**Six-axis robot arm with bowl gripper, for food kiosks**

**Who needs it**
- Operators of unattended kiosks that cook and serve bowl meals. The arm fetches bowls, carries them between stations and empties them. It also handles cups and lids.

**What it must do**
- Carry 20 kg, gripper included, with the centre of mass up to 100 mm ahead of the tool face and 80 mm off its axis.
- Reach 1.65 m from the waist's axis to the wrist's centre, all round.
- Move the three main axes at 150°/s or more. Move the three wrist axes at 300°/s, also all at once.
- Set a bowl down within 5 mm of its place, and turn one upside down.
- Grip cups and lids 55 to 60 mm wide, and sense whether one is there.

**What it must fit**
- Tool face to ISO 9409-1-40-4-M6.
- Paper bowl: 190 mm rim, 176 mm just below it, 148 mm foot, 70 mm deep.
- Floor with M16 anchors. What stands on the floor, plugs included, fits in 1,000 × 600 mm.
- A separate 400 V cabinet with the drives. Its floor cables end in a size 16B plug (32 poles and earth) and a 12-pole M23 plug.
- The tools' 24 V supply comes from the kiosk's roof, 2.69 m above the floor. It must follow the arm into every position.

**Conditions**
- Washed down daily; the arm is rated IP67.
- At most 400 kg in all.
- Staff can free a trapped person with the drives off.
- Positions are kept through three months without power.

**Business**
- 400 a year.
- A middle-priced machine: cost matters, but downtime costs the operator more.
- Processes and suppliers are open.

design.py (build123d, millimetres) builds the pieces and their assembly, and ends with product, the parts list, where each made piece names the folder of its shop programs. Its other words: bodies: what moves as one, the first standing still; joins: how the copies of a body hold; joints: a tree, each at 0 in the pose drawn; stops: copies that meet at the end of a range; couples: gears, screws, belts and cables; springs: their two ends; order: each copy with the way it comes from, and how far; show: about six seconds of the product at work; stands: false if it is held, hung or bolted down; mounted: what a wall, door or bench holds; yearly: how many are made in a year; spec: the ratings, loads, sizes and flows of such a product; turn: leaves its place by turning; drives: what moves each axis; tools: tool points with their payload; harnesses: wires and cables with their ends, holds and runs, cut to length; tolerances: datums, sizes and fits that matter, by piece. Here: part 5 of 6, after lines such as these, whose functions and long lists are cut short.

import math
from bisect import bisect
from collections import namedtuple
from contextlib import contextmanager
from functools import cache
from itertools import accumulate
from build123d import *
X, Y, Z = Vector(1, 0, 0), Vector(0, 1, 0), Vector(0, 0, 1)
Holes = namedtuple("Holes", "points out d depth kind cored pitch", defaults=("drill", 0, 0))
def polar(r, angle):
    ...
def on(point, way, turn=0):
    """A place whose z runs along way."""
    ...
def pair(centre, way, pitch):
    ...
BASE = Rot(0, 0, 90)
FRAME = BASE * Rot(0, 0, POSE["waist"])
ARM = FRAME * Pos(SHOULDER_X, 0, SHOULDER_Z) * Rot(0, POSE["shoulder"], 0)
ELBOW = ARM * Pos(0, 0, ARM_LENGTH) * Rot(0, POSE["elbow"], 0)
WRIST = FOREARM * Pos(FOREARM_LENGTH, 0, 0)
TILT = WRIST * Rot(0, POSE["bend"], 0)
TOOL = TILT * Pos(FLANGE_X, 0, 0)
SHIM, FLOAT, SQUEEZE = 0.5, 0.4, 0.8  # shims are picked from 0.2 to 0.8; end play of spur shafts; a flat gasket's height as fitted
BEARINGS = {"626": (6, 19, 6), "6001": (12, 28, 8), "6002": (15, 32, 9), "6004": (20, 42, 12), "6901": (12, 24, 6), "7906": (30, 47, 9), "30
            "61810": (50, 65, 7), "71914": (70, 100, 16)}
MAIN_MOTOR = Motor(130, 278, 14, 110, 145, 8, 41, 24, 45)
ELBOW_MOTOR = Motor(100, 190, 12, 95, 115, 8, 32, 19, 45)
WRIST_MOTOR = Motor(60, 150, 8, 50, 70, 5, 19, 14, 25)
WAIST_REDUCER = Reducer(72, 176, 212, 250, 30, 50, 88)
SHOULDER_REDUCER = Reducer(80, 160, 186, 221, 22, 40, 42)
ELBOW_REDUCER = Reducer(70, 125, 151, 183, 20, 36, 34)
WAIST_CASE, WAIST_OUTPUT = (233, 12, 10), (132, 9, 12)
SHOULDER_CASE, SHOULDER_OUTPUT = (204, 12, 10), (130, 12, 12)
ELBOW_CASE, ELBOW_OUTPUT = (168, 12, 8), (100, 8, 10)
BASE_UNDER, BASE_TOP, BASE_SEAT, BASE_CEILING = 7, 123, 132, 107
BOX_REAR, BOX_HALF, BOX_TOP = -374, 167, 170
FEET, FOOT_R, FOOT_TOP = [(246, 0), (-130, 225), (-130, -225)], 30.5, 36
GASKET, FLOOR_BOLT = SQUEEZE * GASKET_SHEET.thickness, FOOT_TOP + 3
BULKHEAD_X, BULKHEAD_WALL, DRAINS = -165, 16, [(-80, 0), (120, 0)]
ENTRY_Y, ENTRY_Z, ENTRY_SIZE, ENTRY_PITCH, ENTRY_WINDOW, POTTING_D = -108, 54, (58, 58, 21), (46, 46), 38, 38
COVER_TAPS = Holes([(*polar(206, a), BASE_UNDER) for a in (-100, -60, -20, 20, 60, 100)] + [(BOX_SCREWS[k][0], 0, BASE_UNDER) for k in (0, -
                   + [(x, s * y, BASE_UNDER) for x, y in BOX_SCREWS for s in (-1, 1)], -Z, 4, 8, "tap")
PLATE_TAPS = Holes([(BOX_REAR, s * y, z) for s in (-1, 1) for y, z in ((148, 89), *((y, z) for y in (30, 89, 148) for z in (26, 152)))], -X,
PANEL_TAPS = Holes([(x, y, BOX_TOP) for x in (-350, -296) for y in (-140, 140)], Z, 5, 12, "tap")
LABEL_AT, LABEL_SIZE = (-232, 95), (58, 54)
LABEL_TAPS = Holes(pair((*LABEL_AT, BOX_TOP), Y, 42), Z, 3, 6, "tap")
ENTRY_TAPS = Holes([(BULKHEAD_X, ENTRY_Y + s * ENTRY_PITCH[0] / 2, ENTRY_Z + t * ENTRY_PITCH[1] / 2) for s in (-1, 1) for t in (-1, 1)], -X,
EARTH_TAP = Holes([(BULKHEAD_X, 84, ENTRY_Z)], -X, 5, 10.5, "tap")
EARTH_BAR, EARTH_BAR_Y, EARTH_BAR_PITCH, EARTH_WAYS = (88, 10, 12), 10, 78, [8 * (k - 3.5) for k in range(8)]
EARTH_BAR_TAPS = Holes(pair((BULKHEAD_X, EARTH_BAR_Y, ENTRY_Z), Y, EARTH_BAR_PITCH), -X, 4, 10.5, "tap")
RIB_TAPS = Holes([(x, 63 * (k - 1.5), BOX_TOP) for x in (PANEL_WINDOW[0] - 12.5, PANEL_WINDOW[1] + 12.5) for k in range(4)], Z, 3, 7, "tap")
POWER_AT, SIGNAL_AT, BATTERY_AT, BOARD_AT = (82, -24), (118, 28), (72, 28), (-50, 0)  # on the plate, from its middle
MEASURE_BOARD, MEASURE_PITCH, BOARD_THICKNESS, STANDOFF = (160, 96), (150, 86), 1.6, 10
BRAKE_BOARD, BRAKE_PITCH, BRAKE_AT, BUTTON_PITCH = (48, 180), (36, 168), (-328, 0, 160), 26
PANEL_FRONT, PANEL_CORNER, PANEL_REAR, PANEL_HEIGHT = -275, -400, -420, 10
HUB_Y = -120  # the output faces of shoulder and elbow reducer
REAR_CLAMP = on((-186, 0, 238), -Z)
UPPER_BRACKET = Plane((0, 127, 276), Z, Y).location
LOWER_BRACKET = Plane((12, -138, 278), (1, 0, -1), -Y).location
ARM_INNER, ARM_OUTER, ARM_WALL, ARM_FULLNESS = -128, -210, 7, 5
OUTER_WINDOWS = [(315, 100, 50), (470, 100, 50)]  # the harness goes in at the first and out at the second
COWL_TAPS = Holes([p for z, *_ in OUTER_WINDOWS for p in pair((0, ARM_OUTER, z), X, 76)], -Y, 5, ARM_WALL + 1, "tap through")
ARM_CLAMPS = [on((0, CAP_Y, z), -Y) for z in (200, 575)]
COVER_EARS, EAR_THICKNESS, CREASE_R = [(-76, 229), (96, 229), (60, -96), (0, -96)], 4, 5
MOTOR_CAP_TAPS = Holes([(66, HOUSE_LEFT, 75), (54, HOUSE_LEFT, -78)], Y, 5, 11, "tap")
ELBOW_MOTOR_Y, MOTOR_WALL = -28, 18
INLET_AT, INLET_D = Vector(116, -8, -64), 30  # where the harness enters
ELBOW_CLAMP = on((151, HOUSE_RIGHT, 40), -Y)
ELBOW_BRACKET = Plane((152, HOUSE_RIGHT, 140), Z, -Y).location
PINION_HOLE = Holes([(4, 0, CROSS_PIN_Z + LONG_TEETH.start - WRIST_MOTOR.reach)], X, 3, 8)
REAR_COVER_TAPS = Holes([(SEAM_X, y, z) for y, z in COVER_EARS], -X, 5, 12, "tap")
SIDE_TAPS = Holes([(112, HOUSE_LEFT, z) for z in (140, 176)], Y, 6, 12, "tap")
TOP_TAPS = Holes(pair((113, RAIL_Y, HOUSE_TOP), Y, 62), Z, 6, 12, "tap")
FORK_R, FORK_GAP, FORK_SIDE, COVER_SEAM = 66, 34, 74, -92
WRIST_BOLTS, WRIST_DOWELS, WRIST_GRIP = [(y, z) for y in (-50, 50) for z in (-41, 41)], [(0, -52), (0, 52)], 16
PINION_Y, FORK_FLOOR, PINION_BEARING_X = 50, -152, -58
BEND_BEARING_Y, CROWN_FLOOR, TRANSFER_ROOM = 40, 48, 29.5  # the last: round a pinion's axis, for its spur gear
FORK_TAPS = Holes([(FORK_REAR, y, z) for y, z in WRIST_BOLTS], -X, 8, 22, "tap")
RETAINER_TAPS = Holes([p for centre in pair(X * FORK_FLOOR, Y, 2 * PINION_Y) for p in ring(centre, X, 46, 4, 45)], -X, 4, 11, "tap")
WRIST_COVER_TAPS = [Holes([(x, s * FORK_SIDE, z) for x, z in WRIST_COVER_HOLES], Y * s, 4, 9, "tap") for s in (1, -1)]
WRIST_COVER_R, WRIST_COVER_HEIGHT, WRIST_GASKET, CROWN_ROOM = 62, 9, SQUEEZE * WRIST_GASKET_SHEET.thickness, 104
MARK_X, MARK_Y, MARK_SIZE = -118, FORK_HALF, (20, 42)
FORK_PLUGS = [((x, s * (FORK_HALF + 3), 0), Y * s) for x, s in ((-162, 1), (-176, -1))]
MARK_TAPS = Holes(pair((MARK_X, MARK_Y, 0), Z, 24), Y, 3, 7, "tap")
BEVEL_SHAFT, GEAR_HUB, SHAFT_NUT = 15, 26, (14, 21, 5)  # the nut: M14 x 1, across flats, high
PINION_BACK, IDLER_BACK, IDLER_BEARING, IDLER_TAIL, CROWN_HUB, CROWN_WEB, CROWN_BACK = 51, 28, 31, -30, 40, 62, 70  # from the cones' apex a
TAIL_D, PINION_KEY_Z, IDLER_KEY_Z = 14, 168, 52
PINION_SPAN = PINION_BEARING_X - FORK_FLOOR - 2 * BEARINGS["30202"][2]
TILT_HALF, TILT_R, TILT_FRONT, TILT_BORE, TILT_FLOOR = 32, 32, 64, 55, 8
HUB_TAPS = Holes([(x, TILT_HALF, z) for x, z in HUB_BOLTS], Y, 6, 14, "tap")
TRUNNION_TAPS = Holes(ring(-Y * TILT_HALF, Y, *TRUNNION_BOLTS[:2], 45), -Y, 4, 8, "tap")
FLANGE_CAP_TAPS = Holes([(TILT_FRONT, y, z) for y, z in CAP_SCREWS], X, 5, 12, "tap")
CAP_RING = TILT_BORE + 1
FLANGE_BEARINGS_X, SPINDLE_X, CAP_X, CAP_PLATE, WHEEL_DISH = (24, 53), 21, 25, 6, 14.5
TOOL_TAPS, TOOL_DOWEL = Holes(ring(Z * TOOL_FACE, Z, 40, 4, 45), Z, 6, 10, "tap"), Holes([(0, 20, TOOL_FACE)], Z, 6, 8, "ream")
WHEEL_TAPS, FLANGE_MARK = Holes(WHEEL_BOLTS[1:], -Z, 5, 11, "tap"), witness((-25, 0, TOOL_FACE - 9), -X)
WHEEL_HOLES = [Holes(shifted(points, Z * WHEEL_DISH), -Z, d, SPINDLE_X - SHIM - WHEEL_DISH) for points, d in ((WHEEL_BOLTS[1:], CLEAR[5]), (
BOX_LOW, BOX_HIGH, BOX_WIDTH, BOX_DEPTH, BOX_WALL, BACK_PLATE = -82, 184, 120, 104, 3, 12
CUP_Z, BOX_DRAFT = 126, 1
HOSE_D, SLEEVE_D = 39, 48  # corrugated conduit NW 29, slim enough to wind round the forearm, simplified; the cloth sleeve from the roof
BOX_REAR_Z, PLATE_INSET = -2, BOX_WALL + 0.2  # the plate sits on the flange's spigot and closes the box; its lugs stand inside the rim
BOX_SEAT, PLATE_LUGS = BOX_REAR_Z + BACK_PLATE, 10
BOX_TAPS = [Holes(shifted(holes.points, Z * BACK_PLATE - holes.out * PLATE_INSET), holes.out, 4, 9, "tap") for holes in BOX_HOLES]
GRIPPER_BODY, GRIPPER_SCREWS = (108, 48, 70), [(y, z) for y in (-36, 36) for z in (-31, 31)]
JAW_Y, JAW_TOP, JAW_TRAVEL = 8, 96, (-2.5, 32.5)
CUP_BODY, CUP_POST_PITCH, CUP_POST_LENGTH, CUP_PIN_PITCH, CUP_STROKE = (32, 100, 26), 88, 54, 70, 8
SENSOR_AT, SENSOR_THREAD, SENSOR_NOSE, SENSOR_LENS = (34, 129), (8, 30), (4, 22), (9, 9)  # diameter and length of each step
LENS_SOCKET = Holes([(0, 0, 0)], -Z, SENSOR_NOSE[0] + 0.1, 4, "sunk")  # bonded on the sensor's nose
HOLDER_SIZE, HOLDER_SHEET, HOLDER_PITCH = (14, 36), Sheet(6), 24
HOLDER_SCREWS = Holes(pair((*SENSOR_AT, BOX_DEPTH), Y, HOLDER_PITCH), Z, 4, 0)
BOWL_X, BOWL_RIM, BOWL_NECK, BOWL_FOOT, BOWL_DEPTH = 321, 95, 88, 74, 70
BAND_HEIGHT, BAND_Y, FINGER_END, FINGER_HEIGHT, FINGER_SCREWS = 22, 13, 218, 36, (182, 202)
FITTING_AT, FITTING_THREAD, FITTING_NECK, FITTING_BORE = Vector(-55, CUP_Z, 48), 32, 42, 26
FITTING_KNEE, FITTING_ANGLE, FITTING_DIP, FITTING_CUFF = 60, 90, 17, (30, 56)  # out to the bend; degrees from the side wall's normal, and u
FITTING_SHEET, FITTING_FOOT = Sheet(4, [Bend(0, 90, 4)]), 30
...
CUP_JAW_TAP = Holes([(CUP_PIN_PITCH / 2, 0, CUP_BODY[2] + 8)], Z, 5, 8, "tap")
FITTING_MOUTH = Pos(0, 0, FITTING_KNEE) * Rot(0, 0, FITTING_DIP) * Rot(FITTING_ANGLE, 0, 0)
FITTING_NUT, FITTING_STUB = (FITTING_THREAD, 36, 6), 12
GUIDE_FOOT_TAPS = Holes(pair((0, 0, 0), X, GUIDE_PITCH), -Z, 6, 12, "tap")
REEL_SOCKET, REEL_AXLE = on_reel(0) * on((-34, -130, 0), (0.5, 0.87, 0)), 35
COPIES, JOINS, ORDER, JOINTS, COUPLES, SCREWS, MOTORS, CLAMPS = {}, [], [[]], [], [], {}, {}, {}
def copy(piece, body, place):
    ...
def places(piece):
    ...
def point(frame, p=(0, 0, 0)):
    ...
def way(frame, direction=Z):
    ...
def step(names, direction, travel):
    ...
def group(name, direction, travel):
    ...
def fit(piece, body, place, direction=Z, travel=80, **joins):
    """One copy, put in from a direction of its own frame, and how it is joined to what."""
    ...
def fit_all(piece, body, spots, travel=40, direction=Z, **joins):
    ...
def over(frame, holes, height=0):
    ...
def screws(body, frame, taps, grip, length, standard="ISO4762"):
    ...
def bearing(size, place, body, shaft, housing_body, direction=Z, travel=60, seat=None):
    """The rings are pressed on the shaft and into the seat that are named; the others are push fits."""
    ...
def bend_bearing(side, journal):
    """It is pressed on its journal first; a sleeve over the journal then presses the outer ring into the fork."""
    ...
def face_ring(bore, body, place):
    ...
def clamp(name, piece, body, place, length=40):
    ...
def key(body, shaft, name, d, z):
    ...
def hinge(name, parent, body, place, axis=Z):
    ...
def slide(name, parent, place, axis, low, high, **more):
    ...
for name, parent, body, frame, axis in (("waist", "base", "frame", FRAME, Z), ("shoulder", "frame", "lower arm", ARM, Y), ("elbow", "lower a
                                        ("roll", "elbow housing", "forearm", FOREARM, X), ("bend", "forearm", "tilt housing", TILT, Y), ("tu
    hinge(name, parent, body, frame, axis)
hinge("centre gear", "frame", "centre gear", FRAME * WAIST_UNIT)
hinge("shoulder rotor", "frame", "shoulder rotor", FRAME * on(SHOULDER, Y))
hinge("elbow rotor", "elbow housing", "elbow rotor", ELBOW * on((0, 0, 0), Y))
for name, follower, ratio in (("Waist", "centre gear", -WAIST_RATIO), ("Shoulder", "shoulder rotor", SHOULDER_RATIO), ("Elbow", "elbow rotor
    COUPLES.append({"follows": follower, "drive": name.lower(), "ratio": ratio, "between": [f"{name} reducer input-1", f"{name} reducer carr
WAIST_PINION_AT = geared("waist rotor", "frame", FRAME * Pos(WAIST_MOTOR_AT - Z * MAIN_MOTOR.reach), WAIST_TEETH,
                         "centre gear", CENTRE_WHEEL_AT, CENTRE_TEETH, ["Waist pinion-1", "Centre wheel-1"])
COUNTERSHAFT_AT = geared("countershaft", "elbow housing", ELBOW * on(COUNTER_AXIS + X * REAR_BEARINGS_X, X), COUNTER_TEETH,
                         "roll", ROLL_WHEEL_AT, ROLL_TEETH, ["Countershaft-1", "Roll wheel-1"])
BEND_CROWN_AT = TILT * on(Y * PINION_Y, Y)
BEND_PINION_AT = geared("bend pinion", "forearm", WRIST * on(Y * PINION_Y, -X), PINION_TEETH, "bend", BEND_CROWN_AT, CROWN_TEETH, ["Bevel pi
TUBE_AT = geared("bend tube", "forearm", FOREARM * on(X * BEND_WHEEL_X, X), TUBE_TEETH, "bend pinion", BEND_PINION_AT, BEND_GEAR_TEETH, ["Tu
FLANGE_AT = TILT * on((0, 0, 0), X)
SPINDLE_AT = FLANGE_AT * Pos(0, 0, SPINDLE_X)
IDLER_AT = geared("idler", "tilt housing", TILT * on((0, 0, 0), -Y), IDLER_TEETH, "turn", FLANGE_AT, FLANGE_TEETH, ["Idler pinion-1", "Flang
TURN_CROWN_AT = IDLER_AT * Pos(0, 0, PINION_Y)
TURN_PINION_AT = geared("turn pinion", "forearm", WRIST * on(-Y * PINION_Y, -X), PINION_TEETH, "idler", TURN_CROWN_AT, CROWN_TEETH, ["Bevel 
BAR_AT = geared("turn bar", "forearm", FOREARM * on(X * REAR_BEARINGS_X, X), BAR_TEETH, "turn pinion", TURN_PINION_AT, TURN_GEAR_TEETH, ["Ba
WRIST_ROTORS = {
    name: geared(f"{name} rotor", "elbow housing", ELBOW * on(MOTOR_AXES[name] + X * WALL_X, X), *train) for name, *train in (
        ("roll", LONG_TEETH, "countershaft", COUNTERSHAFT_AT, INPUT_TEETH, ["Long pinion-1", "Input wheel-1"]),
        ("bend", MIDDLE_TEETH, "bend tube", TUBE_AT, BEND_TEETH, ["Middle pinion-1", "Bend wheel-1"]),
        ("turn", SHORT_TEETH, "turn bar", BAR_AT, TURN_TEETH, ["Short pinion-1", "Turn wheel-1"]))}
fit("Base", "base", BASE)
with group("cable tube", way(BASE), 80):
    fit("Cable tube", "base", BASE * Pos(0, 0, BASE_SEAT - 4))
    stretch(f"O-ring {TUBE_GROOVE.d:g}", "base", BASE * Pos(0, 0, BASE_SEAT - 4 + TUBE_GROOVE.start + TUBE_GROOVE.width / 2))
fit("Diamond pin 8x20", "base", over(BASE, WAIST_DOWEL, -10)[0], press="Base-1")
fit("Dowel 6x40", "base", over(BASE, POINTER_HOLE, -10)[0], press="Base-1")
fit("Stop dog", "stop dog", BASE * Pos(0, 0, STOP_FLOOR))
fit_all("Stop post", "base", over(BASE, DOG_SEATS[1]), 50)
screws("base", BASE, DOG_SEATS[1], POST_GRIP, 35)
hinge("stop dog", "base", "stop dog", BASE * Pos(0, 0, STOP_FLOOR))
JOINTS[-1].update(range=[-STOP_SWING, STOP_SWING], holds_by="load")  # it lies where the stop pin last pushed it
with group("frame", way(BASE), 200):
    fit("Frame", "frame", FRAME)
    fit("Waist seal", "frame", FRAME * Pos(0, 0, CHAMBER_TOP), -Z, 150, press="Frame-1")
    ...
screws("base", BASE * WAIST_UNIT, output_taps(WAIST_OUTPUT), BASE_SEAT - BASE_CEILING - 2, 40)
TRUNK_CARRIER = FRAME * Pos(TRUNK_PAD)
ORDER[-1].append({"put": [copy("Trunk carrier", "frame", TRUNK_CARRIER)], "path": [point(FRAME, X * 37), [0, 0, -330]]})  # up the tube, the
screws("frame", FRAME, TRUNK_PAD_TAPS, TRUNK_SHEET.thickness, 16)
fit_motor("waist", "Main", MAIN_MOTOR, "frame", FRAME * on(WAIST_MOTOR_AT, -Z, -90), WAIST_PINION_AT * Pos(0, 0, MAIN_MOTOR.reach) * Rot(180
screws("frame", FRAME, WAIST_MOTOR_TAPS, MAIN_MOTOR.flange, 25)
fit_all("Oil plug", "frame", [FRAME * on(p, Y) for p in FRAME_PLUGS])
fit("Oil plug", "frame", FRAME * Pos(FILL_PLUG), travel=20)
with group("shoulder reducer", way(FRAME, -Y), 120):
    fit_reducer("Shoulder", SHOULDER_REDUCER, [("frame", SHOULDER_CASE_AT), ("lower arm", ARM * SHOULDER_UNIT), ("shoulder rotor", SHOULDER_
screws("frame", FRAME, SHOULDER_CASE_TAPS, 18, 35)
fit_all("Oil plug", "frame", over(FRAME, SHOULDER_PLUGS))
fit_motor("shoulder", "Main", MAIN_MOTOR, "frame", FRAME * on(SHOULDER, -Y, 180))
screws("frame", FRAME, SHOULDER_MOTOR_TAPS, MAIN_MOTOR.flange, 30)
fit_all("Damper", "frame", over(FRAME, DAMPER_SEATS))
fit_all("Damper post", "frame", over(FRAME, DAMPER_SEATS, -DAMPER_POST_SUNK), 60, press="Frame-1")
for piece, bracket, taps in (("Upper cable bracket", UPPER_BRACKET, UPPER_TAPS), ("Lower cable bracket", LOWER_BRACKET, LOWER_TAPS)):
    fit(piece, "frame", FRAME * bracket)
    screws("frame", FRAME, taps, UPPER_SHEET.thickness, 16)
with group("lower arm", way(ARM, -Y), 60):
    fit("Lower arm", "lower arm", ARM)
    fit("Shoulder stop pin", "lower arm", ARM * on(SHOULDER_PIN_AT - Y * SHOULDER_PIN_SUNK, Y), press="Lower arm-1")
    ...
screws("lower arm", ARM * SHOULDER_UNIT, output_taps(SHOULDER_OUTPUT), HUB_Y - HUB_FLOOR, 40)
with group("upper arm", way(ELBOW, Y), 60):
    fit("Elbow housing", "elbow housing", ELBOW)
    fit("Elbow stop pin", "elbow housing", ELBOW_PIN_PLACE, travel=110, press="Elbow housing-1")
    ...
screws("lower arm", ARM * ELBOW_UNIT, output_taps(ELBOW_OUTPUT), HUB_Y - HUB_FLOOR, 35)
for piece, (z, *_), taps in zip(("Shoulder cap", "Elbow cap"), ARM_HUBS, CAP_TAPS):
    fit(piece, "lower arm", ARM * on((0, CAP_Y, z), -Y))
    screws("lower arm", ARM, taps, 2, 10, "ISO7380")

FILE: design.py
# The wrist is one unit
with group("wrist", way(WRIST, X), 70):
    fit("Wrist fork", "forearm", WRIST)
    PINIONS = (("bend pinion", BEND_PINION_AT), ("turn pinion", TURN_PINION_AT))
    for body, at in PINIONS:
        with group(body, way(at), 170):
            shaft = fit("Bevel pinion", body, at)
            fit("Gear shim", body, at * Pos(0, 0, -PINION_BEARING_X - SHIM), travel=150)
            spacer = at * Pos(0, 0, BEARINGS["30202"][2] - PINION_BEARING_X)
            bearing("30202", at * Pos(0, 0, -PINION_BEARING_X), body, shaft, "forearm", travel=150)
            fit("Pinion spacer", body, spacer, travel=140)
            bearing("30202", spacer * Pos(0, 0, PINION_SPAN), body, shaft, "forearm")
            fit("Gear shim", body, at * Pos(0, 0, -FORK_FLOOR))
            key(body, at, shaft, BEVEL_SHAFT, PINION_KEY_Z)
    bearing("6001", BAR_AT * Pos(0, 0, 528), "turn bar", None, "forearm", -Z)
    fit("Bearing retainer", "forearm", WRIST * on(X * FORK_FLOOR, -X))
    screws("forearm", WRIST, RETAINER_TAPS, RETAINER_SHEET.thickness, 12, "ISO10642")
    for k, (gear, (body, at)) in enumerate(zip(("Bend gear", "Turn gear"), PINIONS), 1):
        fit(gear, body, at * Pos(0, 0, SHIM - FORK_FLOOR), press=f"Bevel pinion-{k}")
        fit("Shaft nut", body, at * Pos(0, 0, 32 - FORK_FLOOR))
    for side in (1, -1):
        fit("Bend seal", "forearm", WRIST * on(Y * (side * (BEND_BEARING_Y - 4.5)), Y * side), press="Wrist fork-1")
    with group("tilt housing", way(WRIST, X), 120):
        fit("Tilt housing", "tilt housing", TILT)
        face_ring(CAP_RING, "tilt housing", FLANGE_AT * Pos(0, 0, TILT_FRONT))
        with group("flange", way(TILT, X), 80):
            fit("Flange cap", "tilt housing", FLANGE_AT * Pos(0, 0, CAP_X))
            bearing("7906", FLANGE_AT * Pos(0, 0, FLANGE_BEARINGS_X[1]), "flange", "Tool flange-1", "tilt housing", seat="Flange cap-1")
            fit("Flange seal", "tilt housing", FLANGE_AT * Pos(0, 0, TILT_FRONT - 1), press="Flange cap-1")
            fit("Tool flange", "flange", SPINDLE_AT)
            bearing("7906", FLANGE_AT * Pos(0, 0, FLANGE_BEARINGS_X[0]), "flange", "Tool flange-1", "tilt housing", -Z, seat="Flange cap-1")
            fit("Flange shim", "flange", FLANGE_AT * Pos(0, 0, FLANGE_BEARINGS_X[0] - SHIM), -Z)
            fit("Wheel shim", "flange", SPINDLE_AT * Pos(0, 0, -SHIM), -Z)
            fit("Flange wheel", "flange", FLANGE_AT, -Z)
            fit("Wheel pin", "flange", FLANGE_AT * Pos(WHEEL_HOLES[1].points[0]), -Z, 30, press="Tool flange-1")
            screws("flange", SPINDLE_AT, WHEEL_TAPS, SPINDLE_X - WHEEL_DISH, 16)
        screws("tilt housing", TILT, FLANGE_CAP_TAPS, CAP_PLATE, 16)
    with group("bend hub", way(TILT, Y), 80):
        fit("Bend hub", "tilt housing", TILT * on(Y * (TILT_HALF - 2), Y))
        bend_bearing(Y, "Bend hub-1")
        bearing("6901", IDLER_AT * Pos(0, 0, IDLER_TAIL - BEARINGS["6901"][2]), "idler", None, "tilt housing")
    fit("Hub shim", "tilt housing", TILT * on(Y * (CROWN_WEB - SHIM), Y))
    fit("Bevel wheel", "tilt housing", BEND_CROWN_AT)
    screws("tilt housing", TILT, HUB_TAPS, CROWN_BACK - TILT_HALF, 50)
    with group("idler", way(IDLER_AT), 120):
        fit("Trunnion", "tilt housing", TILT * on(-Y * (TILT_HALF - 3), -Y))
        bend_bearing(-Y, "Trunnion-1")
        bearing("6002", IDLER_AT * Pos(0, 0, IDLER_BEARING), "idler", "Idler pinion-1", "tilt housing", -Z, seat="Trunnion-1")
        with group("idler gear", way(IDLER_AT, -Z), 80):
            fit("Idler pinion", "idler", IDLER_AT)
            fit("Gear shim", "idler", IDLER_AT * Pos(0, 0, IDLER_BEARING - SHIM))
        fit("Gear shim", "idler", IDLER_AT * Pos(0, 0, CROWN_HUB))
        key("idler", IDLER_AT, "Idler pinion-1", BEVEL_SHAFT, IDLER_KEY_Z)
        ORDER[-1][-1] = {"put": ORDER[-1][-1]["put"], "path": [list(Vector(way(IDLER_AT, X)) * 3.1), list(Vector(way(IDLER_AT)) * 40)]}  # down the trunnion's bore, then into its seat
    screws("tilt housing", TILT, TRUNNION_TAPS, 19, 25)
    fit("Bevel wheel", "idler", TURN_CROWN_AT, press="Idler pinion-1")
    fit("Shaft nut", "idler", IDLER_AT * Pos(0, 0, CROWN_BACK))
    for taps in WRIST_COVER_TAPS:
        fit("Wrist gasket", "forearm", WRIST * on(taps.out * FORK_SIDE, taps.out))
        fit("Wrist cover", "forearm", WRIST * on(taps.out * (FORK_SIDE + WRIST_GASKET), taps.out))
        screws("forearm", WRIST, taps, WRIST_GASKET + WRIST_COVER_HEIGHT - 4, 12)
    fit("Witness plate", "forearm", WRIST * on((MARK_X, MARK_Y, 0), Y))
    screws("forearm", WRIST, MARK_TAPS, 2, 8, "ISO7380")
    for at, out in FORK_PLUGS:
        fit("Oil plug", "forearm", WRIST * on(at, out))
for side in (1, -1):  # each screw is laid into its pocket, then pushed home
    names = screws("forearm", WRIST, FORK_TAPS._replace(points=[p for p in FORK_TAPS.points if p[2] * side > 0]), WRIST_GRIP, 35)
    ORDER[-1][-1] = {"put": names, "path": [list(Vector(way(WRIST, -X)) * 40), list(Vector(way(WRIST)) * side * 100)]}

# Boards, sockets and covers of the base
BRAKE_BOARD_AT, MEASURE_BOARD_AT = BASE * Pos(BRAKE_AT), BASE * PLATE * Pos(*BOARD_AT, PLATE_SHEET.thickness + STANDOFF)
POWER_SOCKET_AT, SIGNAL_SOCKET_AT = (BASE * PLATE * on((*p, 0), -Z) for p in (POWER_AT, SIGNAL_AT))
BRAKE_POSTS = Holes([(*p, BOARD_THICKNESS) for p in corners_of((0, 0), BRAKE_PITCH)], -Z, 3, 6)
EARTH_BAR_AT = BASE * on((BULKHEAD_X, EARTH_BAR_Y, ENTRY_Z), -X)
fit("Earth bar", "base", EARTH_BAR_AT)
screws("base", BASE, EARTH_BAR_TAPS, EARTH_BAR[2], 20)
EARTH_SCREW = screws("base", BASE, EARTH_TAP, 1, 10)[0]
# The harness is drawn in now, from the base up; then the split entry, clamps and grommet close round it
ENTRY_AT = BASE * on((BULKHEAD_X, ENTRY_Y, ENTRY_Z), -X)
ORDER[-1].append({"put": [copy("Cable entry", "base", ENTRY_AT)], "path": [point(BASE, (-40, 0, 0)), point(BASE, (0, 20, 18)), point(BASE, (-210, 0, 0))]})  # through the plate's window
ORDER[-1].append({"put": [copy("Trunk potting", "base", ENTRY_AT)], "in_place": "poured"})
JOINS.append(["Trunk potting-1", "Cable entry-1", "clamp"])
CLAMPS["base"] = {"by": "Trunk potting-1", "at": point(ENTRY_AT, Z * ENTRY_SIZE[2] / 2), "along": way(ENTRY_AT)}
CLAMPS["base"]["after"] = screws("base", BASE, ENTRY_TAPS, ENTRY_SIZE[2], 30)[0]
clamp("spiral", "Trunk clamp", "frame", TRUNK_CARRIER * SPIRAL_CLAMP, 35)
clamp("upper", "Trunk clamp", "frame", FRAME * UPPER_BRACKET * UPPER_CLAMP, 35)
clamp("rear", "Cable clamp", "frame", FRAME * REAR_CLAMP)
clamp("lower", "Cable clamp", "frame", FRAME * LOWER_BRACKET * LOWER_CLAMP, 35)
for name, at in zip(("arm foot", "arm head"), ARM_CLAMPS):
    clamp(name, "Cable clamp", "lower arm", ARM * at)
fit_all("Window cowl", "lower arm", [ARM * Plane((0, ARM_OUTER, z), side, -Y).location for (z, *_), side in zip(OUTER_WINDOWS, (X, -X))], 45)
screws("lower arm", ARM, COWL_TAPS, COWL_EAR, 10, "ISO7380")
clamp("outrigger", "Cable clamp", "elbow housing", ELBOW * ELBOW_BRACKET * LOWER_CLAMP, 35)
clamp("elbow", "Cable clamp", "elbow housing", ELBOW * ELBOW_CLAMP)
fit("Grommet", "elbow housing", ELBOW * on(INLET_AT - X * 16, X), travel=30, press="Elbow housing-1")
MOTOR_PLUGS = {joint: fit("Motor plug", "frame", MOTORS[joint][1][0] * Rot(0, 0, turn), travel=30) for joint, turn in (("waist", -18), ("shoulder", -25))}
fit("Panel gasket", "base", BASE * Pos(0, 0, BOX_TOP), glue="Base-1")
with group("brake panel", way(BASE), 40):
    fit("Brake panel", "base", BASE * Pos(0, 0, BOX_TOP))
    fit("Keypad", "base", BASE * Pos(BRAKE_AT[0], 0, BOX_TOP + KEYPAD_Z), glue="Brake panel-1")
    fit("Insert M4", "base", BASE * Pos(GUARD_SCREW + Z * BOX_TOP), press="Brake panel-1")
    fit_all("Insert M3", "base", over(BRAKE_BOARD_AT, BRAKE_POSTS), press="Brake panel-1")
    with group("brake board", way(BASE, -Z), 40):
        fit("Brake board", "base", BRAKE_BOARD_AT)
        fit_all("Brake button", "base", [BRAKE_BOARD_AT * Pos(*p, BOARD_THICKNESS) for p in BUTTONS], solder="Brake board-1")
    screws("base", BRAKE_BOARD_AT, BRAKE_POSTS, BOARD_THICKNESS, 6)
screws("base", BASE, PANEL_TAPS, PANEL_HEIGHT - PANEL_SINK, 16, "ISO7380")
screws("base", BASE, RIB_TAPS, PANEL_HEIGHT - PANEL_SINK, 12, "ISO7380")
fit("Button guard", "base", BASE * Pos(0, 0, BOX_TOP + GUARD_Z))
fit("Thumb screw", "base", BASE * Pos(GUARD_SCREW + Z * (BOX_TOP + COVER_SHEET.thickness)))
fit("Rating plate", "base", BASE * Pos(*LABEL_AT, BOX_TOP))
screws("base", BASE, LABEL_TAPS, LABEL_SHEET.thickness, 6, "ISO7380")
fit("Plate gasket", "base", BASE * PLATE * Pos(0, 0, PLATE_SHEET.thickness), -Z)
with group("connector plate", way(BASE, -X), 110):
    fit("Connector plate", "base", BASE * PLATE)
    fit("Power socket", "base", POWER_SOCKET_AT)
    screws("base", BASE * PLATE, POWER_TAPS, 4, 8)
    fit("Signal socket", "base", SIGNAL_SOCKET_AT)
    screws("base", BASE * PLATE, SIGNAL_TAPS, 3, 6)
    fit("Battery", "base", BASE * PLATE * Pos(*BATTERY_AT, PLATE_SHEET.thickness))
    screws("base", BASE * PLATE, BATTERY_TAPS, 3, 6)
    fit_all("Standoff", "base", over(BASE * PLATE, BOARD_TAPS))
    fit("Measurement board", "base", MEASURE_BOARD_AT)
    screws("base", BASE * PLATE, BOARD_TAPS, STANDOFF + BOARD_THICKNESS, 6)
screws("base", BASE, PLATE_TAPS, GASKET + PLATE_SHEET.thickness, 12, "ISO7380")
fit("Rear cover", "elbow housing", ELBOW, -X, 140)
screws("elbow housing", ELBOW, REAR_COVER_TAPS, EAR_THICKNESS, 12)
fit("Motor cap", "elbow housing", ELBOW, Y, 100)
screws("elbow housing", ELBOW, MOTOR_CAP_TAPS, EAR_THICKNESS, 12)
fit("Base gasket", "base", BASE * Pos(0, 0, BASE_UNDER - GASKET), -Z)
fit("Base cover", "base", BASE * Pos(0, 0, BASE_UNDER - GASKET - PLATE_SHEET.thickness), -Z)
screws("base", BASE, COVER_TAPS, GASKET + PLATE_SHEET.thickness, 12, "ISO10642")
fit_all("Floor washer", "base", [BASE * Pos(x, y, FOOT_TOP) for x, y in FEET])
FLOOR_BOLTS = [copy("Floor bolt", "base", BASE * Pos(x, y, FLOOR_BOLT)) for x, y in FEET]
for name, foot in zip(FLOOR_BOLTS, FEET):
    ORDER[-1].append({"put": [name], "path": [[0, 0, FLOOR_BOLT + 10], point(BASE, foot)]})
fit("Cable hood", "base", BASE * Rot(0, 0, -90) * Pos(-(after_bends(HOOD_SHEET, 2) * Pos(HOOD_FLAT / 2, 0)).position.X, 0), -Y, 180)

# Hose retractor
SLED, HOSE_CLAMPS = ELBOW * RAIL, []
fit("Retractor bracket", "elbow housing", ELBOW * SADDLE, X + Z, 40)
screws("elbow housing", ELBOW, SIDE_TAPS, SADDLE_SHEET.thickness, 12)
with group("retractor", way(ELBOW), 60):
    fit("Retractor rail", "elbow housing", SLED)
    RAIL_STOPS = screws("elbow housing", SLED, RAIL_STOP_TAPS, 0, 10)
    fit("Spring seat", "elbow housing", SLED, X)
    screws("elbow housing", SLED, SEAT_TAPS, RAIL_TOP - RAIL_SEAT_SINKS.depth, 25)
    fit_all("Rail foot", "elbow housing", [SLED * on((x, 0, 0), -Z) for x in RAIL_FEET])
    fit("Retractor carrier", "elbow housing", ELBOW * CARRIER, -Z)
    screws("elbow housing", SLED, RAIL_FOOT_TAPS, RAIL_Z - CARRIER_Z, 40)
    fit("Hose guide", "elbow housing", ELBOW * GUIDE)
    screws("elbow housing", ELBOW * GUIDE, GUIDE_FOOT_TAPS, CARRIER_SHEET.thickness, 16)
screws("elbow housing", ELBOW, TOP_TAPS, SADDLE_SHEET.thickness + CARRIER_SHEET.thickness, 18)  # before the track, which overhangs one of them
fit("Ball track", "elbow housing", SLED * TRACK, travel=40)
screws("elbow housing", SLED, TRACK_TAPS, TRACK_SIZE[2] - TRACK_SINK, 12)
fit_all("Ball block", "retractor", [SLED * at for at in BLOCKS], 220, -X)
fit("Hose carriage", "retractor", SLED)
for at in BLOCKS:
    screws("retractor", SLED * at, BLOCK_TAPS, CARRIAGE_LEG, 12)
fit("Retractor spring", "elbow housing", ELBOW * on(HOSE_AXIS + X * SPRING_FROM, X), -Z, 60)
fit("Collar bracket", "retractor", SLED * COLLAR_BRACKET)
screws("retractor", SLED, COLLAR_BRACKET_TAPS, COLLAR_SHEET.thickness, 16)
fit("Rail cap", "elbow housing", SLED, -X, press="Retractor rail-1")

for piece, frame, place, taps, length in (("Hose clamp", SLED, RING_CLAMP, RING_TAPS, 55), ("Hose collar", SLED * COLLAR_BRACKET, COLLAR_CLAMP, COLLAR_TAPS, 50)):
    HOSE_CLAMPS.append({"by": fit(piece, "retractor", frame * place), "at": point(frame * place, Z * HOSE_CLAMP_D / 2), "along": way(frame * place, X)})
    screws("retractor", frame, taps, HOSE_CLAMP_GRIP, length)

# Gripper
GRIP = TOOL * on((0, 0, 0), X)
CUP_AT = GRIP * Pos(0, CUP_Z, BOX_SEAT + CUP_POST_LENGTH) * Rot(0, 0, 90)
FITTING = GRIP * Plane(FITTING_AT, -Y, -X).location
POST_ENDS = [Holes(pair(Z * z, X, CUP_POST_PITCH), out, 4, 0) for z, out in ((-CUP_POST_LENGTH, -Z), (0, Z))]
with group("gripper plate", way(GRIP), 40):
    fit("Gripper plate", "flange", GRIP * Pos(0, 0, BOX_REAR_Z))
    fit("Dowel 6x12", "flange", GRIP * Pos(0, 20, -7), -Z, press="Gripper plate-1")
    with group("hose fitting", way(GRIP), 40):
        fit("Fitting bracket", "flange", GRIP * FITTING_BRACKET)
        fit("Hose fitting", "flange", FITTING)
        fit("Fitting nut", "flange", FITTING * on(-Z * FITTING_SHEET.thickness, -Z), travel=50)
    screws("flange", GRIP * Pos(0, 0, BOX_REAR_Z), FITTING_TAPS, FITTING_SHEET.thickness, 12)
    fit_all("Gripper post", "flange", [CUP_AT * Pos(p) for p in POST_ENDS[0].points])
    screws("flange", CUP_AT, POST_ENDS[0], BACK_PLATE, 20)
screws("flange", SPINDLE_AT, TOOL_TAPS, BOX_SEAT - 6.5, 12)
for name, frame, top, sense, stroke in (("Bowl", GRIP, JAW_BASE, 1, JAW_TRAVEL), ("Cup", CUP_AT, CUP_BODY[2], -1, (0, CUP_STROKE))):
    jaws, pinion = [(f"{name.lower()} jaw {k + 1}", frame * Rot(0, 0, 180 * k)) for k in range(2)], (f"{name.lower()} pinion", frame * Pos(0, 0, top - 18.4))
    step([copy(f"{name} gripper", "flange", frame), copy(f"{name} pinion", *pinion), *(copy(f"{name} jaw", *jaw) for jaw in jaws)], way(frame), 60)
    hinge(pinion[0], "flange", *pinion)
    for body, at in jaws:
        slide(body, "flange", at, X * sense, *stroke)
    travel = -sense * math.radians(JAW_PINION_R)
    COUPLES += [{"follows": pinion[0], "drive": jaws[0][0], "ratio": 1 / travel, "between": [f"{name} pinion-1", f"{name} jaw-1"], "unit": True},
                {"follows": jaws[1][0], "drive": pinion[0], "ratio": travel, "between": [f"{name} jaw-2", f"{name} pinion-1"], "unit": True}]
screws("flange", GRIP, Holes([(*p, BOX_SEAT) for p in GRIPPER_SCREWS], Z, 5, 0), 8, 16)
screws("flange", CUP_AT, POST_ENDS[1], 8, 16)
FINGERS = [(f"bowl jaw {k + 1}", GRIP * Rot(0, 0, 180 * k)) for k in range(2)]
for k, (body, at) in enumerate(FINGERS):
    fit("Finger bar", body, at * Pos(JAW_Y, 0, JAW_TOP), travel=40)
    screws(body, at * Pos(JAW_Y, 0, JAW_TOP), ROOT_TAPS, JAW_CHEEK, 16, "ISO10642")
    fit("Cup pin", f"cup jaw {k + 1}", over(CUP_AT * Rot(0, 0, 180 * k), CUP_JAW_TAP, -6.5)[0])
HOLDER_FACE = BOX_DEPTH + HOLDER_SHEET.thickness
SENSOR = GRIP * Pos(*SENSOR_AT, HOLDER_FACE + 5 - SENSOR_THREAD[1])
with group("gripper box", way(GRIP), 230):
    fit("Gripper box", "flange", GRIP * Pos(0, 0, BOX_SEAT))
    fit("Gripper panel", "flange", GRIP * Pos(BOX_WIDTH / 2, (BOX_LOW + BOX_HIGH) / 2, BOX_SEAT) * Rot(0, -BOX_DRAFT, 0) * on((0, 0, 0), X), glue="Gripper box-1")
    fit("Sensor holder", "flange", GRIP * Pos(*SENSOR_AT, BOX_DEPTH))
    screws("flange", GRIP, HOLDER_SCREWS, HOLDER_SHEET.thickness, 16)
    fit_all("Nut M4", "flange", [at * Rot(180, 0, 0) for at in over(GRIP, HOLDER_SCREWS, -BOX_WALL)], 110)
    step([copy("Cup sensor", "flange", SENSOR), copy("Cup sensor lens", "flange", SENSOR * Pos(0, 0, SENSOR_THREAD[1] + SENSOR_NOSE[1] - LENS_SOCKET.depth))], way(GRIP), 50)
    JOINS.append(["Cup sensor lens-1", "Cup sensor-1", "glue"])
    fit("Sensor nut", "flange", GRIP * on((*SENSOR_AT, BOX_DEPTH - BOX_WALL), -Z), travel=110)
for taps in BOX_TAPS:
    screws("flange", GRIP * Pos(0, 0, BOX_REAR_Z), taps, PLATE_INSET - 0.03, 10, "ISO7380")
for body, at in FINGERS:
    fit("Bowl finger", body, at * Plane((BAND_Y, 0, BAND_START), Z, X).location)
    bar, (rear, front) = at * Pos(JAW_Y, 0, JAW_TOP), (FINGER_TAPS._replace(points=[p]) for p in FINGER_TAPS.points)
    screws(body, bar, rear, BAND_THICKNESS, 16, "ISO7380")
    fit("Finger washer", body, over(bar, front, BAND_THICKNESS)[0], travel=20)
    screws(body, bar, front, BAND_THICKNESS + 2, 18)
BOWL_AT = TOOL * Pos(BOWL_X, 0, BAND_HEIGHT / 2)
slide("retractor", "elbow housing", SLED, X, *RETRACTOR_STROKE, holds_by="load")
step([copy("Hose reel frame", "base", REEL), copy("Hose reel drum", "reel", REEL)], [0, 0, -1], 60)
hinge("reel", "base", "reel", REEL)
JOINTS[-1].update(range=list(REEL_TURNS), holds_by="load")
# Reel and retractor pay out the hose that an axis draws. The elbow has its whole range with the lower arm leaning forward, clear of the hose from the roof,
# and the gripper raised clear of the base.
# Roll and turn each have their whole range with the wrist straight and the other one set so that the hose is unwound; the controller limits their sum
DRAWN_OUT, UNWOUND = {"retractor": RETRACTOR_STROKE[1], "bend": -26}, -56
PAID_OUT = {"waist": {"reel": 30}, "shoulder": {"reel": 590, "retractor": -30}, "elbow": {"reel": 400, "shoulder": 120, "bend": -60},
            "roll": {**DRAWN_OUT, "turn": UNWOUND}, "turn": {**DRAWN_OUT, "roll": UNWOUND},
            "retractor": {"reel": 30}, "reel": {"shoulder": 45, "elbow": -20}}  # the reel winds right in once the elbow is raised
for joint in JOINTS:
    if joint["name"] in PAID_OUT:
        joint["after"] = PAID_OUT[joint["name"]]
fit("Bowl", "bowl", BOWL_AT, travel=100)
slide("bowl", "flange", BOWL_AT, Z, 0, 100, loose=True)

# ---------------------------------------------------------------- wiring
# The controller stands in a cabinet of its own, with the six drives, the fuses, the contactors and the stop button, which cuts the drives and drops the brakes.
# 400 V   cabinet's drives, 5.5 A waist and shoulder, 3 A elbow, 1.2 A wrist: power socket, arm harness, each motor's U, V and W
# Earth   the power socket's leading earth contact, earth lead, earth bar and base stud; from the bar to the leading earth contact of each motor's plug,
#         and through the motors' bare flanges to frame and elbow housing
# 24 V    cabinet's brake contactor, 2.6 A, fused at 4 A: power socket, brake supply, brake board (a MOSFET behind each button), arm harness, each motor's brake
# 24 V    cabinet's buffer unit with a 1.2 Ah battery, up to 0.6 A for each button pressed, fused at 4 A: power socket, the brake supply's HAND wire, brake board's buttons
# 24 V    cabinet's logic supply, 0.2 A, fused at 1 A, and RS-485: signal socket, link, measurement board, arm harness, each motor's resolver and thermistor
# 7.2 V   battery, 0.5 mA on average while the cabinet is off, fused at 0.2 A: battery lead, measurement board
# 24 V    kiosk's tool supply, 2 A, fused at 3 A, and IO-Link: the reel's slip rings, tool hose, both grippers and the cup sensor
# Each resolver cable's screen is earthed at the measurement board, through its plated holes, the standoffs and the connector plate.
# The rear cover is a guard and drains; the motors and plugs under it are sealed themselves.
# Each power plug's gland has a six-hole insert, which seals on every wire by itself; the resolver plugs seal on their cable's jacket.

def route(frame, *points):
    return [point(frame, p) for p in points]


def end(copy_name, by, place, **more):
    return {"on": copy_name, "by": by, "at": point(place), "out": way(place), "row": way(place, X), **more}


def contacts(place, names, columns, pitch):
    """The rear of a panel socket: a grid of contacts."""
    rows = math.ceil(len(names) / columns)
    return {name: point(place, (pitch * (k % columns - (columns - 1) / 2), pitch * (k // columns - (rows - 1) / 2), 0)) for k, name in enumerate(names)}


def breakout(frame, at, along):
    return {"at": point(frame, at), "along": way(frame, along)}


# wire, amps of the motor, amps of the brake
MOTOR_LINES = {"waist": (1.5, 5.5, 0.6), "shoulder": (1.5, 5.5, 0.6), "elbow": (1, 3, 0.5), "roll": (0.75, 1.2, 0.3), "bend": (0.75, 1.2, 0.3), "turn": (0.75, 1.2, 0.3)}
PHASES = {"U": "brown", "V": "black", "W": "grey"}
RESOLVER_CORES = {1: "white", 6: "brown", 2: "green", 7: "yellow", 3: "grey", 8: "pink", 4: "blue", 9: "red", 5: "black"}  # by pin on the board: four twisted pairs, and the screen's drain
POWER_REAR, SIGNAL_REAR = POWER_SOCKET_AT * on(-Z * 12, -Z), SIGNAL_SOCKET_AT * on(-Z * 10, -Z)
# The insert's 32 contacts stand in four rows: 1 to 18 carry the motors' phases, 29 to 32 the brakes. The frame's earth has a screw of its own at one end.
POWER_PINS = {**contacts(POWER_REAR, [str(pin) for pin in range(1, 33)], 8, 6.7), "PE": point(POWER_REAR, (33, 0, 0))}
MOTOR_PINS, BRAKE_PINS = list(POWER_PINS)[:18], list(POWER_PINS)[28:32]


def resolver_nets(axis):
    channel = 1 if axis <= 3 else 2
    return [f"EXC{channel}A", f"SIN{axis}", f"COS{axis}", f"PTC{axis}", "SCREEN", f"EXC{channel}B", "GND", "GND", f"PTC{axis + 1}", "SCREEN"]


def ferrules(copy_name, place, spots):
    return {**end(copy_name, "ferrule", place), "pins": spots, "at": [sum(values) / len(spots) for values in zip(*spots.values())]}


def power_end(*pins):
    return ferrules("Power socket-1", POWER_REAR, {pin: POWER_PINS[pin] for pin in pins})


def earth_end(*ways):
    """Terminals 1 to 6 of the earth bar serve the motors, 7 the socket and 8 the stud."""
    return ferrules("Earth bar-1", EARTH_BAR_AT, {str(k): point(EARTH_BAR_AT, (EARTH_WAYS[-k], 0, EARTH_BAR[2])) for k in ways})


ARM_ENDS, ARM_WIRES, ARM_CABLES = {"drives": power_end(*MOTOR_PINS), "earth": earth_end(*range(1, 7)), "brakes": {"board": "Brake board-1", "ref": "J2"}}, [], []
for axis, (joint, (mm2, amps, brake_amps)) in enumerate(MOTOR_LINES.items(), 1):
    (case, *_), mouths = MOTORS[joint]
    fitted = {"keyed": "numbered sleeve", "fitted_in_place": True}  # the crimped contacts go into the shell after threading
    if joint in MOTOR_PLUGS:
        power, resolver, first = f"{joint} motor", f"{joint} motor", 7
        tail = COPIES[MOTOR_PLUGS[joint]][2] * on((0, MOTOR_PLUG_TAIL, MOTOR_PLUG_RISE), Y)
        ARM_ENDS[power] = end(case, "M23 16", tail, drawn=MOTOR_PLUGS[joint], amps=20, mm2=1.5, **fitted)
    else:
        power, resolver, first = f"{joint} power", f"{joint} resolver", 1
        for name, plug, mouth in zip((power, resolver), ("M12 power 6", "M12 12"), mouths):
            ARM_ENDS[name] = end(case, plug, mouth, exit=way(COPIES[case][2]) if axis < 4 else way(ELBOW, -Z), **fitted)
    ARM_ENDS[f"{joint} input"] = {"board": "Measurement board-1", "ref": f"J{axis}", "keyed": "numbered sleeve"}
    ARM_WIRES += [[f"{phase}{axis}", f"drives.{3 * (axis - 1) + pin}", f"{power}.{pin}", f"{mm2} mm2 flex 600 V {colour}", amps]
                  for pin, (phase, colour) in enumerate(PHASES.items(), 1)]
    ARM_WIRES += [[f"BRAKE{axis}", f"brakes.{axis}", f"{power}.4", "AWG22 flex 600 V red", brake_amps],
                  ["GND", f"brakes.{axis + 6}", f"{power}.5", "AWG22 flex 600 V blue", brake_amps],
                  ["PE", f"earth.{axis}", f"{power}.6", f"{mm2} mm2 flex 600 V green-yellow", 0]]  # on the plug's leading earth
    ARM_CABLES.append({"kind": "9x0.14 screened robot cable", "d": 5.4, "from": f"{joint} input", "to": resolver,
                       "cores": [[resolver_nets(axis)[pin - 1], str(pin), str(far), colour, 0.02] for far, (pin, colour) in enumerate(RESOLVER_CORES.items(), first)]})

# The trunk's greased spiral starts along the bulkhead and runs clockwise on the base's cover, its end rising to the carrier's clamp; then its way from there up into the tube
WAIST_SPIRAL = [(-108, -85, 40), (-108, -45, 26), *((*polar(124 - 2 * k, 180 - 45 * k), max(20, 4 + 4 * k)) for k in range(14))]
TRUNK_RISER, TRUNK_TIES = [(-80, 52, 59), (-32, 58, 61), (-5, 24, 75)], {"low tie": 135, "high tie": 295}
ARM_HARNESS = {
    "name": "Arm harness", "after": EARTH_SCREW, "ends": ARM_ENDS, "wires": ARM_WIRES, "cables": ARM_CABLES,
    "holds": {**CLAMPS, **{name: {"tie": "Trunk carrier-1", **breakout(FRAME, Z * z, Z)} for name, z in TRUNK_TIES.items()},
              "base fan": breakout(BASE, (-222, -100, 54), (1, -0.5, 0)), "frame fan": breakout(FRAME, (-6, 122, 376), (-0.35, 1, -0.15)),
              "wrap end": breakout(FRAME, (-176, 64, 222), (-0.35, -1, -0.05)),
              "elbow fan": breakout(ELBOW, (-45, 0, -62), (-1, 0, 0.35)), "wrist fan": breakout(ELBOW, (-104, 4, 30), Z)},
    # The leads to the connector plate have a service loop: it comes 100 off the base with all of them plugged in
    "runs": [{"via": ["drives", 320, "base fan"], "cover": "ties"}, {"via": ["brakes", 200, "base fan"], "cover": "ties"}, {"via": ["earth", 175, "base fan"], "cover": "ties"},
             *([f"{joint} input", length, "base fan"] for joint, length in zip(MOTOR_LINES, (250, 250, 250, 255, 265, 285))),
             # The trunk's spiral opens and closes like a clock spring as the carrier turns. From the carrier's clamp up, the trunk turns with the frame and is not twisted
             {"via": ["base fan", 48, "base", 1380, *route(BASE, *WAIST_SPIRAL), "spiral", 230, *route(FRAME, *TRUNK_RISER), "low tie", 160, "high tie", 128, "upper", 52, "frame fan"],
              "cover": "white sleeve"},
             {"via": ["frame fan", 225, *route(FRAME, (-55, 140, 395), (-100, 112, 450)), "waist motor"], "cover": "white sleeve 26"},
             {"via": ["frame fan", 130, "shoulder motor"], "cover": "white sleeve 30"},
             {"via": ["frame fan", 325, *route(FRAME, (-45, 165, 350), (-80, 165, 295), (-125, 135, 245)), "wrap end"], "cover": "white sleeve 38"},
             {"via": ["wrap end", 66, "rear"], "cover": "white tape"},
             {"via": ["rear", 385, *route(FRAME, (-186, -90, 222), (-120, -160, 240), (-20, -172, 256)), "lower",
                      515, *route(FRAME, (60, -320, 290), (140, -320, 380), (110, -250, 460)), "arm foot"], "cover": "white sleeve"},
             # Like the shoulder, the elbow is crossed in a free loop on the lower arm's outer side
             {"via": ["arm foot", 388, *route(ARM, (0, -210, 310), (0, -186, 392), (0, -210, 475)),
                      "arm head", 560, *route(ARM, (0, -260, 700)), *route(ELBOW, (0, -350, 70), (110, -340, 140)), "outrigger", 160, "elbow"], "cover": "white sleeve"},
             {"via": ["elbow", 405, *route(ELBOW, (175, -90, -20), (200, -45, -48), (160, -10, -64), (100, -8, -64), (20, -4, -68)), "elbow fan"], "cover": "sleeve"},
             {"via": ["elbow fan", 125, "wrist fan"], "cover": "ties"},
             *(run for fan, joint, power, resolver in (("elbow fan", "elbow", 150, 165), ("wrist fan", "roll", 165, 170), ("wrist fan", "bend", 105, 90), ("wrist fan", "turn", 110, 125))
               for run in ({"via": [fan, power, f"{joint} power"], "cover": "sleeve"}, [fan, resolver, f"{joint} resolver"]))]}

LINK_NETS = {"+24V": "red", "GND": "blue", "LINK_A": "green", "LINK_B": "yellow", "PTC1": "white", "PTC7": "brown"}
PLATE_LEADS = [
    {"name": "Brake supply", "after": EARTH_SCREW, "ends": {"socket": power_end(*BRAKE_PINS), "board": {"board": "Brake board-1", "ref": "J1"}},
     "runs": [{"via": ["socket", 230, "board"], "cover": "ties"}],
     "wires": [[net, f"socket.{contact}", f"board.{pin}", f"0.5 mm2 {colour}", 2.6]
               for pin, (net, contact, colour) in enumerate(zip(("LIFT", "GND", "HAND", "GND"), BRAKE_PINS, ("red", "blue", "orange", "blue")), 1)]},
    {"name": "Earth lead", "after": EARTH_SCREW, "runs": [["socket", 330, "bar"]], "wires": [["PE", "socket.PE", "bar.7", "2.5 mm2 green-yellow"]],
     "ends": {"socket": power_end("PE"), "bar": earth_end(7)}},
    {"name": "Earth strap", "after": EARTH_SCREW, "runs": [["bar", 200, "stud"]], "wires": [["PE", "bar.8", "stud.1", "2.5 mm2 green-yellow"]],
     "ends": {"bar": earth_end(8), "stud": {"on": EARTH_SCREW, "by": "ring M5", "at": point(BASE, EARTH_TAP.points[0]), "out": way(BASE, Y), "row": way(BASE, -X)}}},
    {"name": "Link", "after": "Measurement board-1", "runs": [{"via": ["socket", 150, "board"], "cover": "twisted"}],
     "ends": {"socket": end("Signal socket-1", "solder", SIGNAL_REAR, pins=contacts(SIGNAL_REAR, "123456", 3, 4)), "board": {"board": "Measurement board-1", "ref": "J7"}},
     "wires": [[net, f"socket.{pin}", f"board.{pin}", f"AWG24 {colour}", 0.1] for pin, (net, colour) in enumerate(LINK_NETS.items(), 1)]},
    {"name": "Battery lead", "after": "Measurement board-1", "runs": [["pack", 70, "board"]],
     "ends": {"pack": end("Battery-1", "lead", COPIES["Battery-1"][2] * on((-17, 0, 46), -X), pitch=2), "board": {"board": "Measurement board-1", "ref": "J8"}},
     "wires": [["VBAT", "pack.1", "board.1", "AWG24 red", 0.1], ["GND", "pack.2", "board.2", "AWG24 black", 0.1]]}]

HOSE_CONDUIT = "conduit 29"
# From the guide the conduit sags in a bow on the forearm's far side: the slack that it winds round the wrist
HOSE_BOW = [(470, -75, 270), (485, -235, 260), (515, -350, 255), (655, -380, 225), (730, -290, 210), (805, -155, 195)]
TOOL_LEADS = {"bowl": ("Bowl gripper-1", GRIP * BOWL_SOCKET, 1.5), "cup": ("Cup gripper-1", CUP_AT * REAR_SOCKET, 0.5),
              "sensor": ("Cup sensor-1", SENSOR * REAR_SOCKET, 0.05)}
# The hose starts on the reel's drum, which keeps it taut, runs down through the guide ring to the collar on the carriage, and on through the retractor to the gripper
TOOL_HOSE = {
    "name": "Tool hose", "after": "Cup pin-2",
    "ends": {"slip rings": end("Hose reel drum-1", "M12 12", REEL * REEL_SOCKET, fitted_in_place=True),
             **{name: end(unit, "M8 4", place, keyed="numbered sleeve") for name, (unit, place, _) in TOOL_LEADS.items()}},
    "holds": {"ring": HOSE_CLAMPS[0], "collar": HOSE_CLAMPS[1], "fitting": {"by": "Hose fitting-1", **breakout(FITTING * FITTING_MOUTH, Z * sum(FITTING_CUFF) / 2, -Z)},
              "drum": {"by": "Hose reel drum-1", **breakout(REEL * on_reel(0), (0, 0, 0), Y)}, "tool fan": breakout(FITTING, -Z * FITTING_STUB, -Z)},
    "runs": [["slip rings", 100, "drum"],
             {"via": ["drum", 3516, *(point(REEL * on_reel(angle)) for angle in range(20, REEL_WRAP + 1, 30)), [0, 0, REEL_GUIDE_Z], "collar"], "cover": f"sleeve {SLEEVE_D - 1}"},
             {"via": ["collar", 270, *route(SLED, (-98, -85, 92), (-80, -18, 72)), "ring", 1320, *route(ELBOW, HOSE_AXIS + X * SEAT_TO), *route(ELBOW * GUIDE, Z * GUIDE_HEIGHT), *route(ELBOW, *HOSE_BOW), "fitting"], "cover": HOSE_CONDUIT},
             ["fitting", 100, "tool fan"], ["tool fan", 90, "bowl"], ["tool fan", 105, *route(GRIP, (-18, 108, 36), (-4, 106, 20)), "cup"], ["tool fan", 95, "sensor"]],
    "cables": [{"kind": "3x0.34 robot cable", "d": 4.6, "from": "slip rings", "to": name,
                "cores": [[net, str(4 * k + pin), str(pin), colour, amps]  # pins of IEC 61076-2-104; 2 stays free
                          for pin, net, colour in ((1, "TOOL24V", "brown"), (3, "TOOL0V", "blue"), (4, f"IO{k + 1}", "black"))]}
               for k, (name, (_, _, amps)) in enumerate(TOOL_LEADS.items())]}
HARNESSES = [ARM_HARNESS, *PLATE_LEADS, TOOL_HOSE]

if __name__ == "__main__":
    assembly = Compound(children=[
        places("Base")[0] * make_base(),  # Base-1
        places("Cable tube")[0] * make_cable_tube(),  # Cable tube-1
        places("O-ring 85")[0] * o_ring(85),  # O-ring 85-1
        places("Diamond pin 8x20")[0] * diamond_pin(8, 20),  # Diamond pin 8x20-1
        *[at * diamond_pin(6, 16) for at in places("Diamond pin 6x16")],  # Diamond pin 6x16
        places("Dowel 6x40")[0] * dowel(6, 40),  # Dowel 6x40-1
        places("Stop dog")[0] * make_stop_dog(),  # Stop dog-1
        *[at * make_stop_post() for at in places("Stop post")],  # Stop post
        *[at * screw("ISO4762", 8, 35) for at in places("Cap screw M8x35")],  # Cap screw M8x35
        places("Frame")[0] * make_frame(),  # Frame-1
        places("Waist seal")[0] * lip_seal("Waist seal"),  # Waist seal-1
        places("Waist reducer case")[0] * reducer_case(WAIST_REDUCER, WAIST_CASE),  # Waist reducer case-1
        places("Waist reducer carrier")[0] * reducer_carrier(WAIST_REDUCER, WAIST_OUTPUT),  # Waist reducer carrier-1
        places("Waist reducer input")[0] * make_waist_reducer_input(),  # Waist reducer input-1
        places("O-ring 209")[0] * o_ring(209),  # O-ring 209-1
        *[at * make_taper_plug() for at in places("Taper plug")],  # Taper plug
        places("Centre wheel")[0] * make_centre_wheel(),  # Centre wheel-1
        *[at * screw("ISO4762", 6, 20) for at in places("Cap screw M6x20")],  # Cap screw M6x20
        *[at * screw("ISO4762", 10, 40) for at in places("Cap screw M10x40")],  # Cap screw M10x40
        places("Stop pin")[0] * make_stop_pin(),  # Stop pin-1
        places("Set screw")[0] * make_set_screw(),  # Set screw-1
        *[at * screw("ISO4762", 12, 40) for at in places("Cap screw M12x40")],  # Cap screw M12x40
        *[at * motor_case(MAIN_MOTOR) for at in places("Main motor case")],  # Main motor case
        *[at * motor_ring(MAIN_MOTOR, 0) for at in places("Main motor stator")],  # Main motor stator
        *[at * motor_ring(MAIN_MOTOR, 1) for at in places("Main motor brake")],  # Main motor brake
        *[at * motor_ring(MAIN_MOTOR, 2) for at in places("Main motor resolver")],  # Main motor resolver
        *[at * motor_rotor(MAIN_MOTOR) for at in places("Main motor rotor")],  # Main motor rotor
        *[at * o_ring(107) for at in places("O-ring 107")],  # O-ring 107
        places("Waist pinion")[0] * make_waist_pinion(),  # Waist pinion-1
        places("End washer")[0] * make_end_washer(),  # End washer-1
        places("Button screw M8x16")[0] * screw("ISO7380", 8, 16),  # Button screw M8x16-1
        *[at * screw("ISO4762", 8, 25) for at in places("Cap screw M8x25")],  # Cap screw M8x25
        *[at * make_oil_plug() for at in places("Oil plug")],  # Oil plug

        places("Shoulder reducer case")[0] * reducer_case(SHOULDER_REDUCER, SHOULDER_CASE),  # Shoulder reducer case-1
        places("Shoulder reducer carrier")[0] * reducer_carrier(SHOULDER_REDUCER, SHOULDER_OUTPUT),  # Shoulder reducer carrier-1
        places("Shoulder reducer input")[0] * reducer_input(SHOULDER_REDUCER, MAIN_MOTOR, -HUB_Y),  # Shoulder reducer input-1
        places("O-ring 183")[0] * o_ring(183),  # O-ring 183-1
        *[at * screw("ISO4762", 10, 35) for at in places("Cap screw M10x35")],  # Cap screw M10x35
        *[at * screw("ISO4762", 8, 30) for at in places("Cap screw M8x30")],  # Cap screw M8x30
        *[at * make_damper() for at in places("Damper")],  # Damper
        *[at * make_damper_post() for at in places("Damper post")],  # Damper post
        places("Shoulder stop pin")[0] * make_shoulder_stop_pin(),  # Shoulder stop pin-1
        places("Upper cable bracket")[0] * make_upper_cable_bracket(),  # Upper cable bracket-1
        *[at * screw("ISO4762", 6, 16) for at in places("Cap screw M6x16")],  # Cap screw M6x16
        *[at * make_lower_cable_bracket() for at in places("Lower cable bracket")],  # Lower cable bracket
        places("Lower arm")[0] * make_lower_arm(),  # Lower arm-1
        *[at * o_ring(54) for at in places("O-ring 54")],  # O-ring 54
        *[at * make_elbow_buffer() for at in places("Elbow buffer")],  # Elbow buffer
        places("Window liner")[0] * make_window_liner(),  # Window liner-1
        *[at * make_window_cowl() for at in places("Window cowl")],  # Window cowl
        *[at * screw("ISO7380", 5, 10) for at in places("Button screw M5x10")],  # Button screw M5x10
        places("Elbow housing")[0] * make_elbow_housing(),  # Elbow housing-1
        places("Elbow stop pin")[0] * make_elbow_stop_pin(),  # Elbow stop pin-1
        *[at * dowel(6, 16) for at in places("Dowel 6x16")],  # Dowel 6x16
        places("Elbow reducer case")[0] * reducer_case(ELBOW_REDUCER, ELBOW_CASE),  # Elbow reducer case-1
        places("Elbow reducer carrier")[0] * reducer_carrier(ELBOW_REDUCER, ELBOW_OUTPUT),  # Elbow reducer carrier-1
        places("Elbow reducer input")[0] * reducer_input(ELBOW_REDUCER, ELBOW_MOTOR, ELBOW_MOTOR_Y - HUB_Y),  # Elbow reducer input-1
        places("O-ring 148")[0] * o_ring(148),  # O-ring 148-1
        places("Elbow motor case")[0] * motor_case(ELBOW_MOTOR),  # Elbow motor case-1
        places("Elbow motor stator")[0] * motor_ring(ELBOW_MOTOR, 0),  # Elbow motor stator-1
        places("Elbow motor brake")[0] * motor_ring(ELBOW_MOTOR, 1),  # Elbow motor brake-1
        places("Elbow motor resolver")[0] * motor_ring(ELBOW_MOTOR, 2),  # Elbow motor resolver-1
        places("Elbow motor rotor")[0] * motor_rotor(ELBOW_MOTOR),  # Elbow motor rotor-1
        places("O-ring 92")[0] * o_ring(92),  # O-ring 92-1
        *[at * screw("ISO4762", 6, 30) for at in places("Cap screw M6x30")],  # Cap screw M6x30
        places("Motor cap")[0] * make_motor_cap(),  # Motor cap-1
        *[at * screw("ISO10642", 4, 12) for at in places("Countersunk screw M4x12")],  # Countersunk screw M4x12
        places("Roll housing")[0] * make_roll_housing(),  # Roll housing-1
        *[at * bearing_ring("71914", True) for at in places("Bearing 71914 inner")],  # Bearing 71914 inner
        *[at * bearing_ring("71914", False) for at in places("Bearing 71914 outer")],  # Bearing 71914 outer
        *[at * bearing_ring("6001", True) for at in places("Bearing 6001 inner")],  # Bearing 6001 inner
        *[at * bearing_ring("6001", False) for at in places("Bearing 6001 outer")],  # Bearing 6001 outer
        places("Roll seal")[0] * lip_seal("Roll seal"),  # Roll seal-1
        places("Forearm")[0] * make_forearm(),  # Forearm-1
        places("Journal")[0] * make_journal(),  # Journal-1
        *[at * lip_seal("Tube seal") for at in places("Tube seal")],  # Tube seal
        *[at * bearing_ring("6004", True) for at in places("Bearing 6004 inner")],  # Bearing 6004 inner
        *[at * bearing_ring("6004", False) for at in places("Bearing 6004 outer")],  # Bearing 6004 outer
        places("Bend tube")[0] * make_bend_tube(),  # Bend tube-1
        *[at * parallel_key(20) for at in places("Tube key")],  # Tube key
        places("Tube gear")[0] * make_tube_gear(),  # Tube gear-1
        places("Locknut")[0] * make_locknut(),  # Locknut-1
        places("Roll wheel")[0] * make_roll_wheel(),  # Roll wheel-1
        places("Countershaft")[0] * make_countershaft(),  # Countershaft-1
        *[at * parallel_key(12) for at in places("Key")],  # Key
        places("Input wheel")[0] * make_input_wheel(),  # Input wheel-1
        places("Countershaft spacer")[0] * make_countershaft_spacer(),  # Countershaft spacer-1
        places("Bend wheel")[0] * make_bend_wheel(),  # Bend wheel-1
        places("Turn bar")[0] * make_turn_bar(),  # Turn bar-1
        places("Bar seal")[0] * lip_seal("Bar seal"),  # Bar seal-1
        places("Bar gear")[0] * make_bar_gear(),  # Bar gear-1
        places("Turn wheel")[0] * make_turn_wheel(),  # Turn wheel-1
        *[at * motor_case(WRIST_MOTOR) for at in places("Wrist motor case")],  # Wrist motor case
        *[at * motor_ring(WRIST_MOTOR, 0) for at in places("Wrist motor stator")],  # Wrist motor stator
        *[at * motor_ring(WRIST_MOTOR, 1) for at in places("Wrist motor brake")],  # Wrist motor brake
        *[at * motor_ring(WRIST_MOTOR, 2) for at in places("Wrist motor resolver")],  # Wrist motor resolver
        *[at * motor_rotor(WRIST_MOTOR) for at in places("Wrist motor rotor")],  # Wrist motor rotor
        *[at * o_ring(47) for at in places("O-ring 47")],  # O-ring 47
        places("Long pinion")[0] * make_long_pinion(),  # Long pinion-1
        places("Middle pinion")[0] * make_middle_pinion(),  # Middle pinion-1
        places("Pinion bracket")[0] * make_pinion_bracket(),  # Pinion bracket-1
        places("Dowel 4x16")[0] * dowel(4, 16),  # Dowel 4x16-1
        places("Diamond pin 4x16")[0] * diamond_pin(4, 16),  # Diamond pin 4x16-1
        *[at * bearing_ring("626", True) for at in places("Bearing 626 inner")],  # Bearing 626 inner
        *[at * bearing_ring("626", False) for at in places("Bearing 626 outer")],  # Bearing 626 outer
        *[at * spring_pin(PINION_HOLE.d, WRIST_MOTOR.shaft) for at in places("Spring pin")],  # Spring pin
        places("Short pinion")[0] * make_short_pinion(),  # Short pinion-1
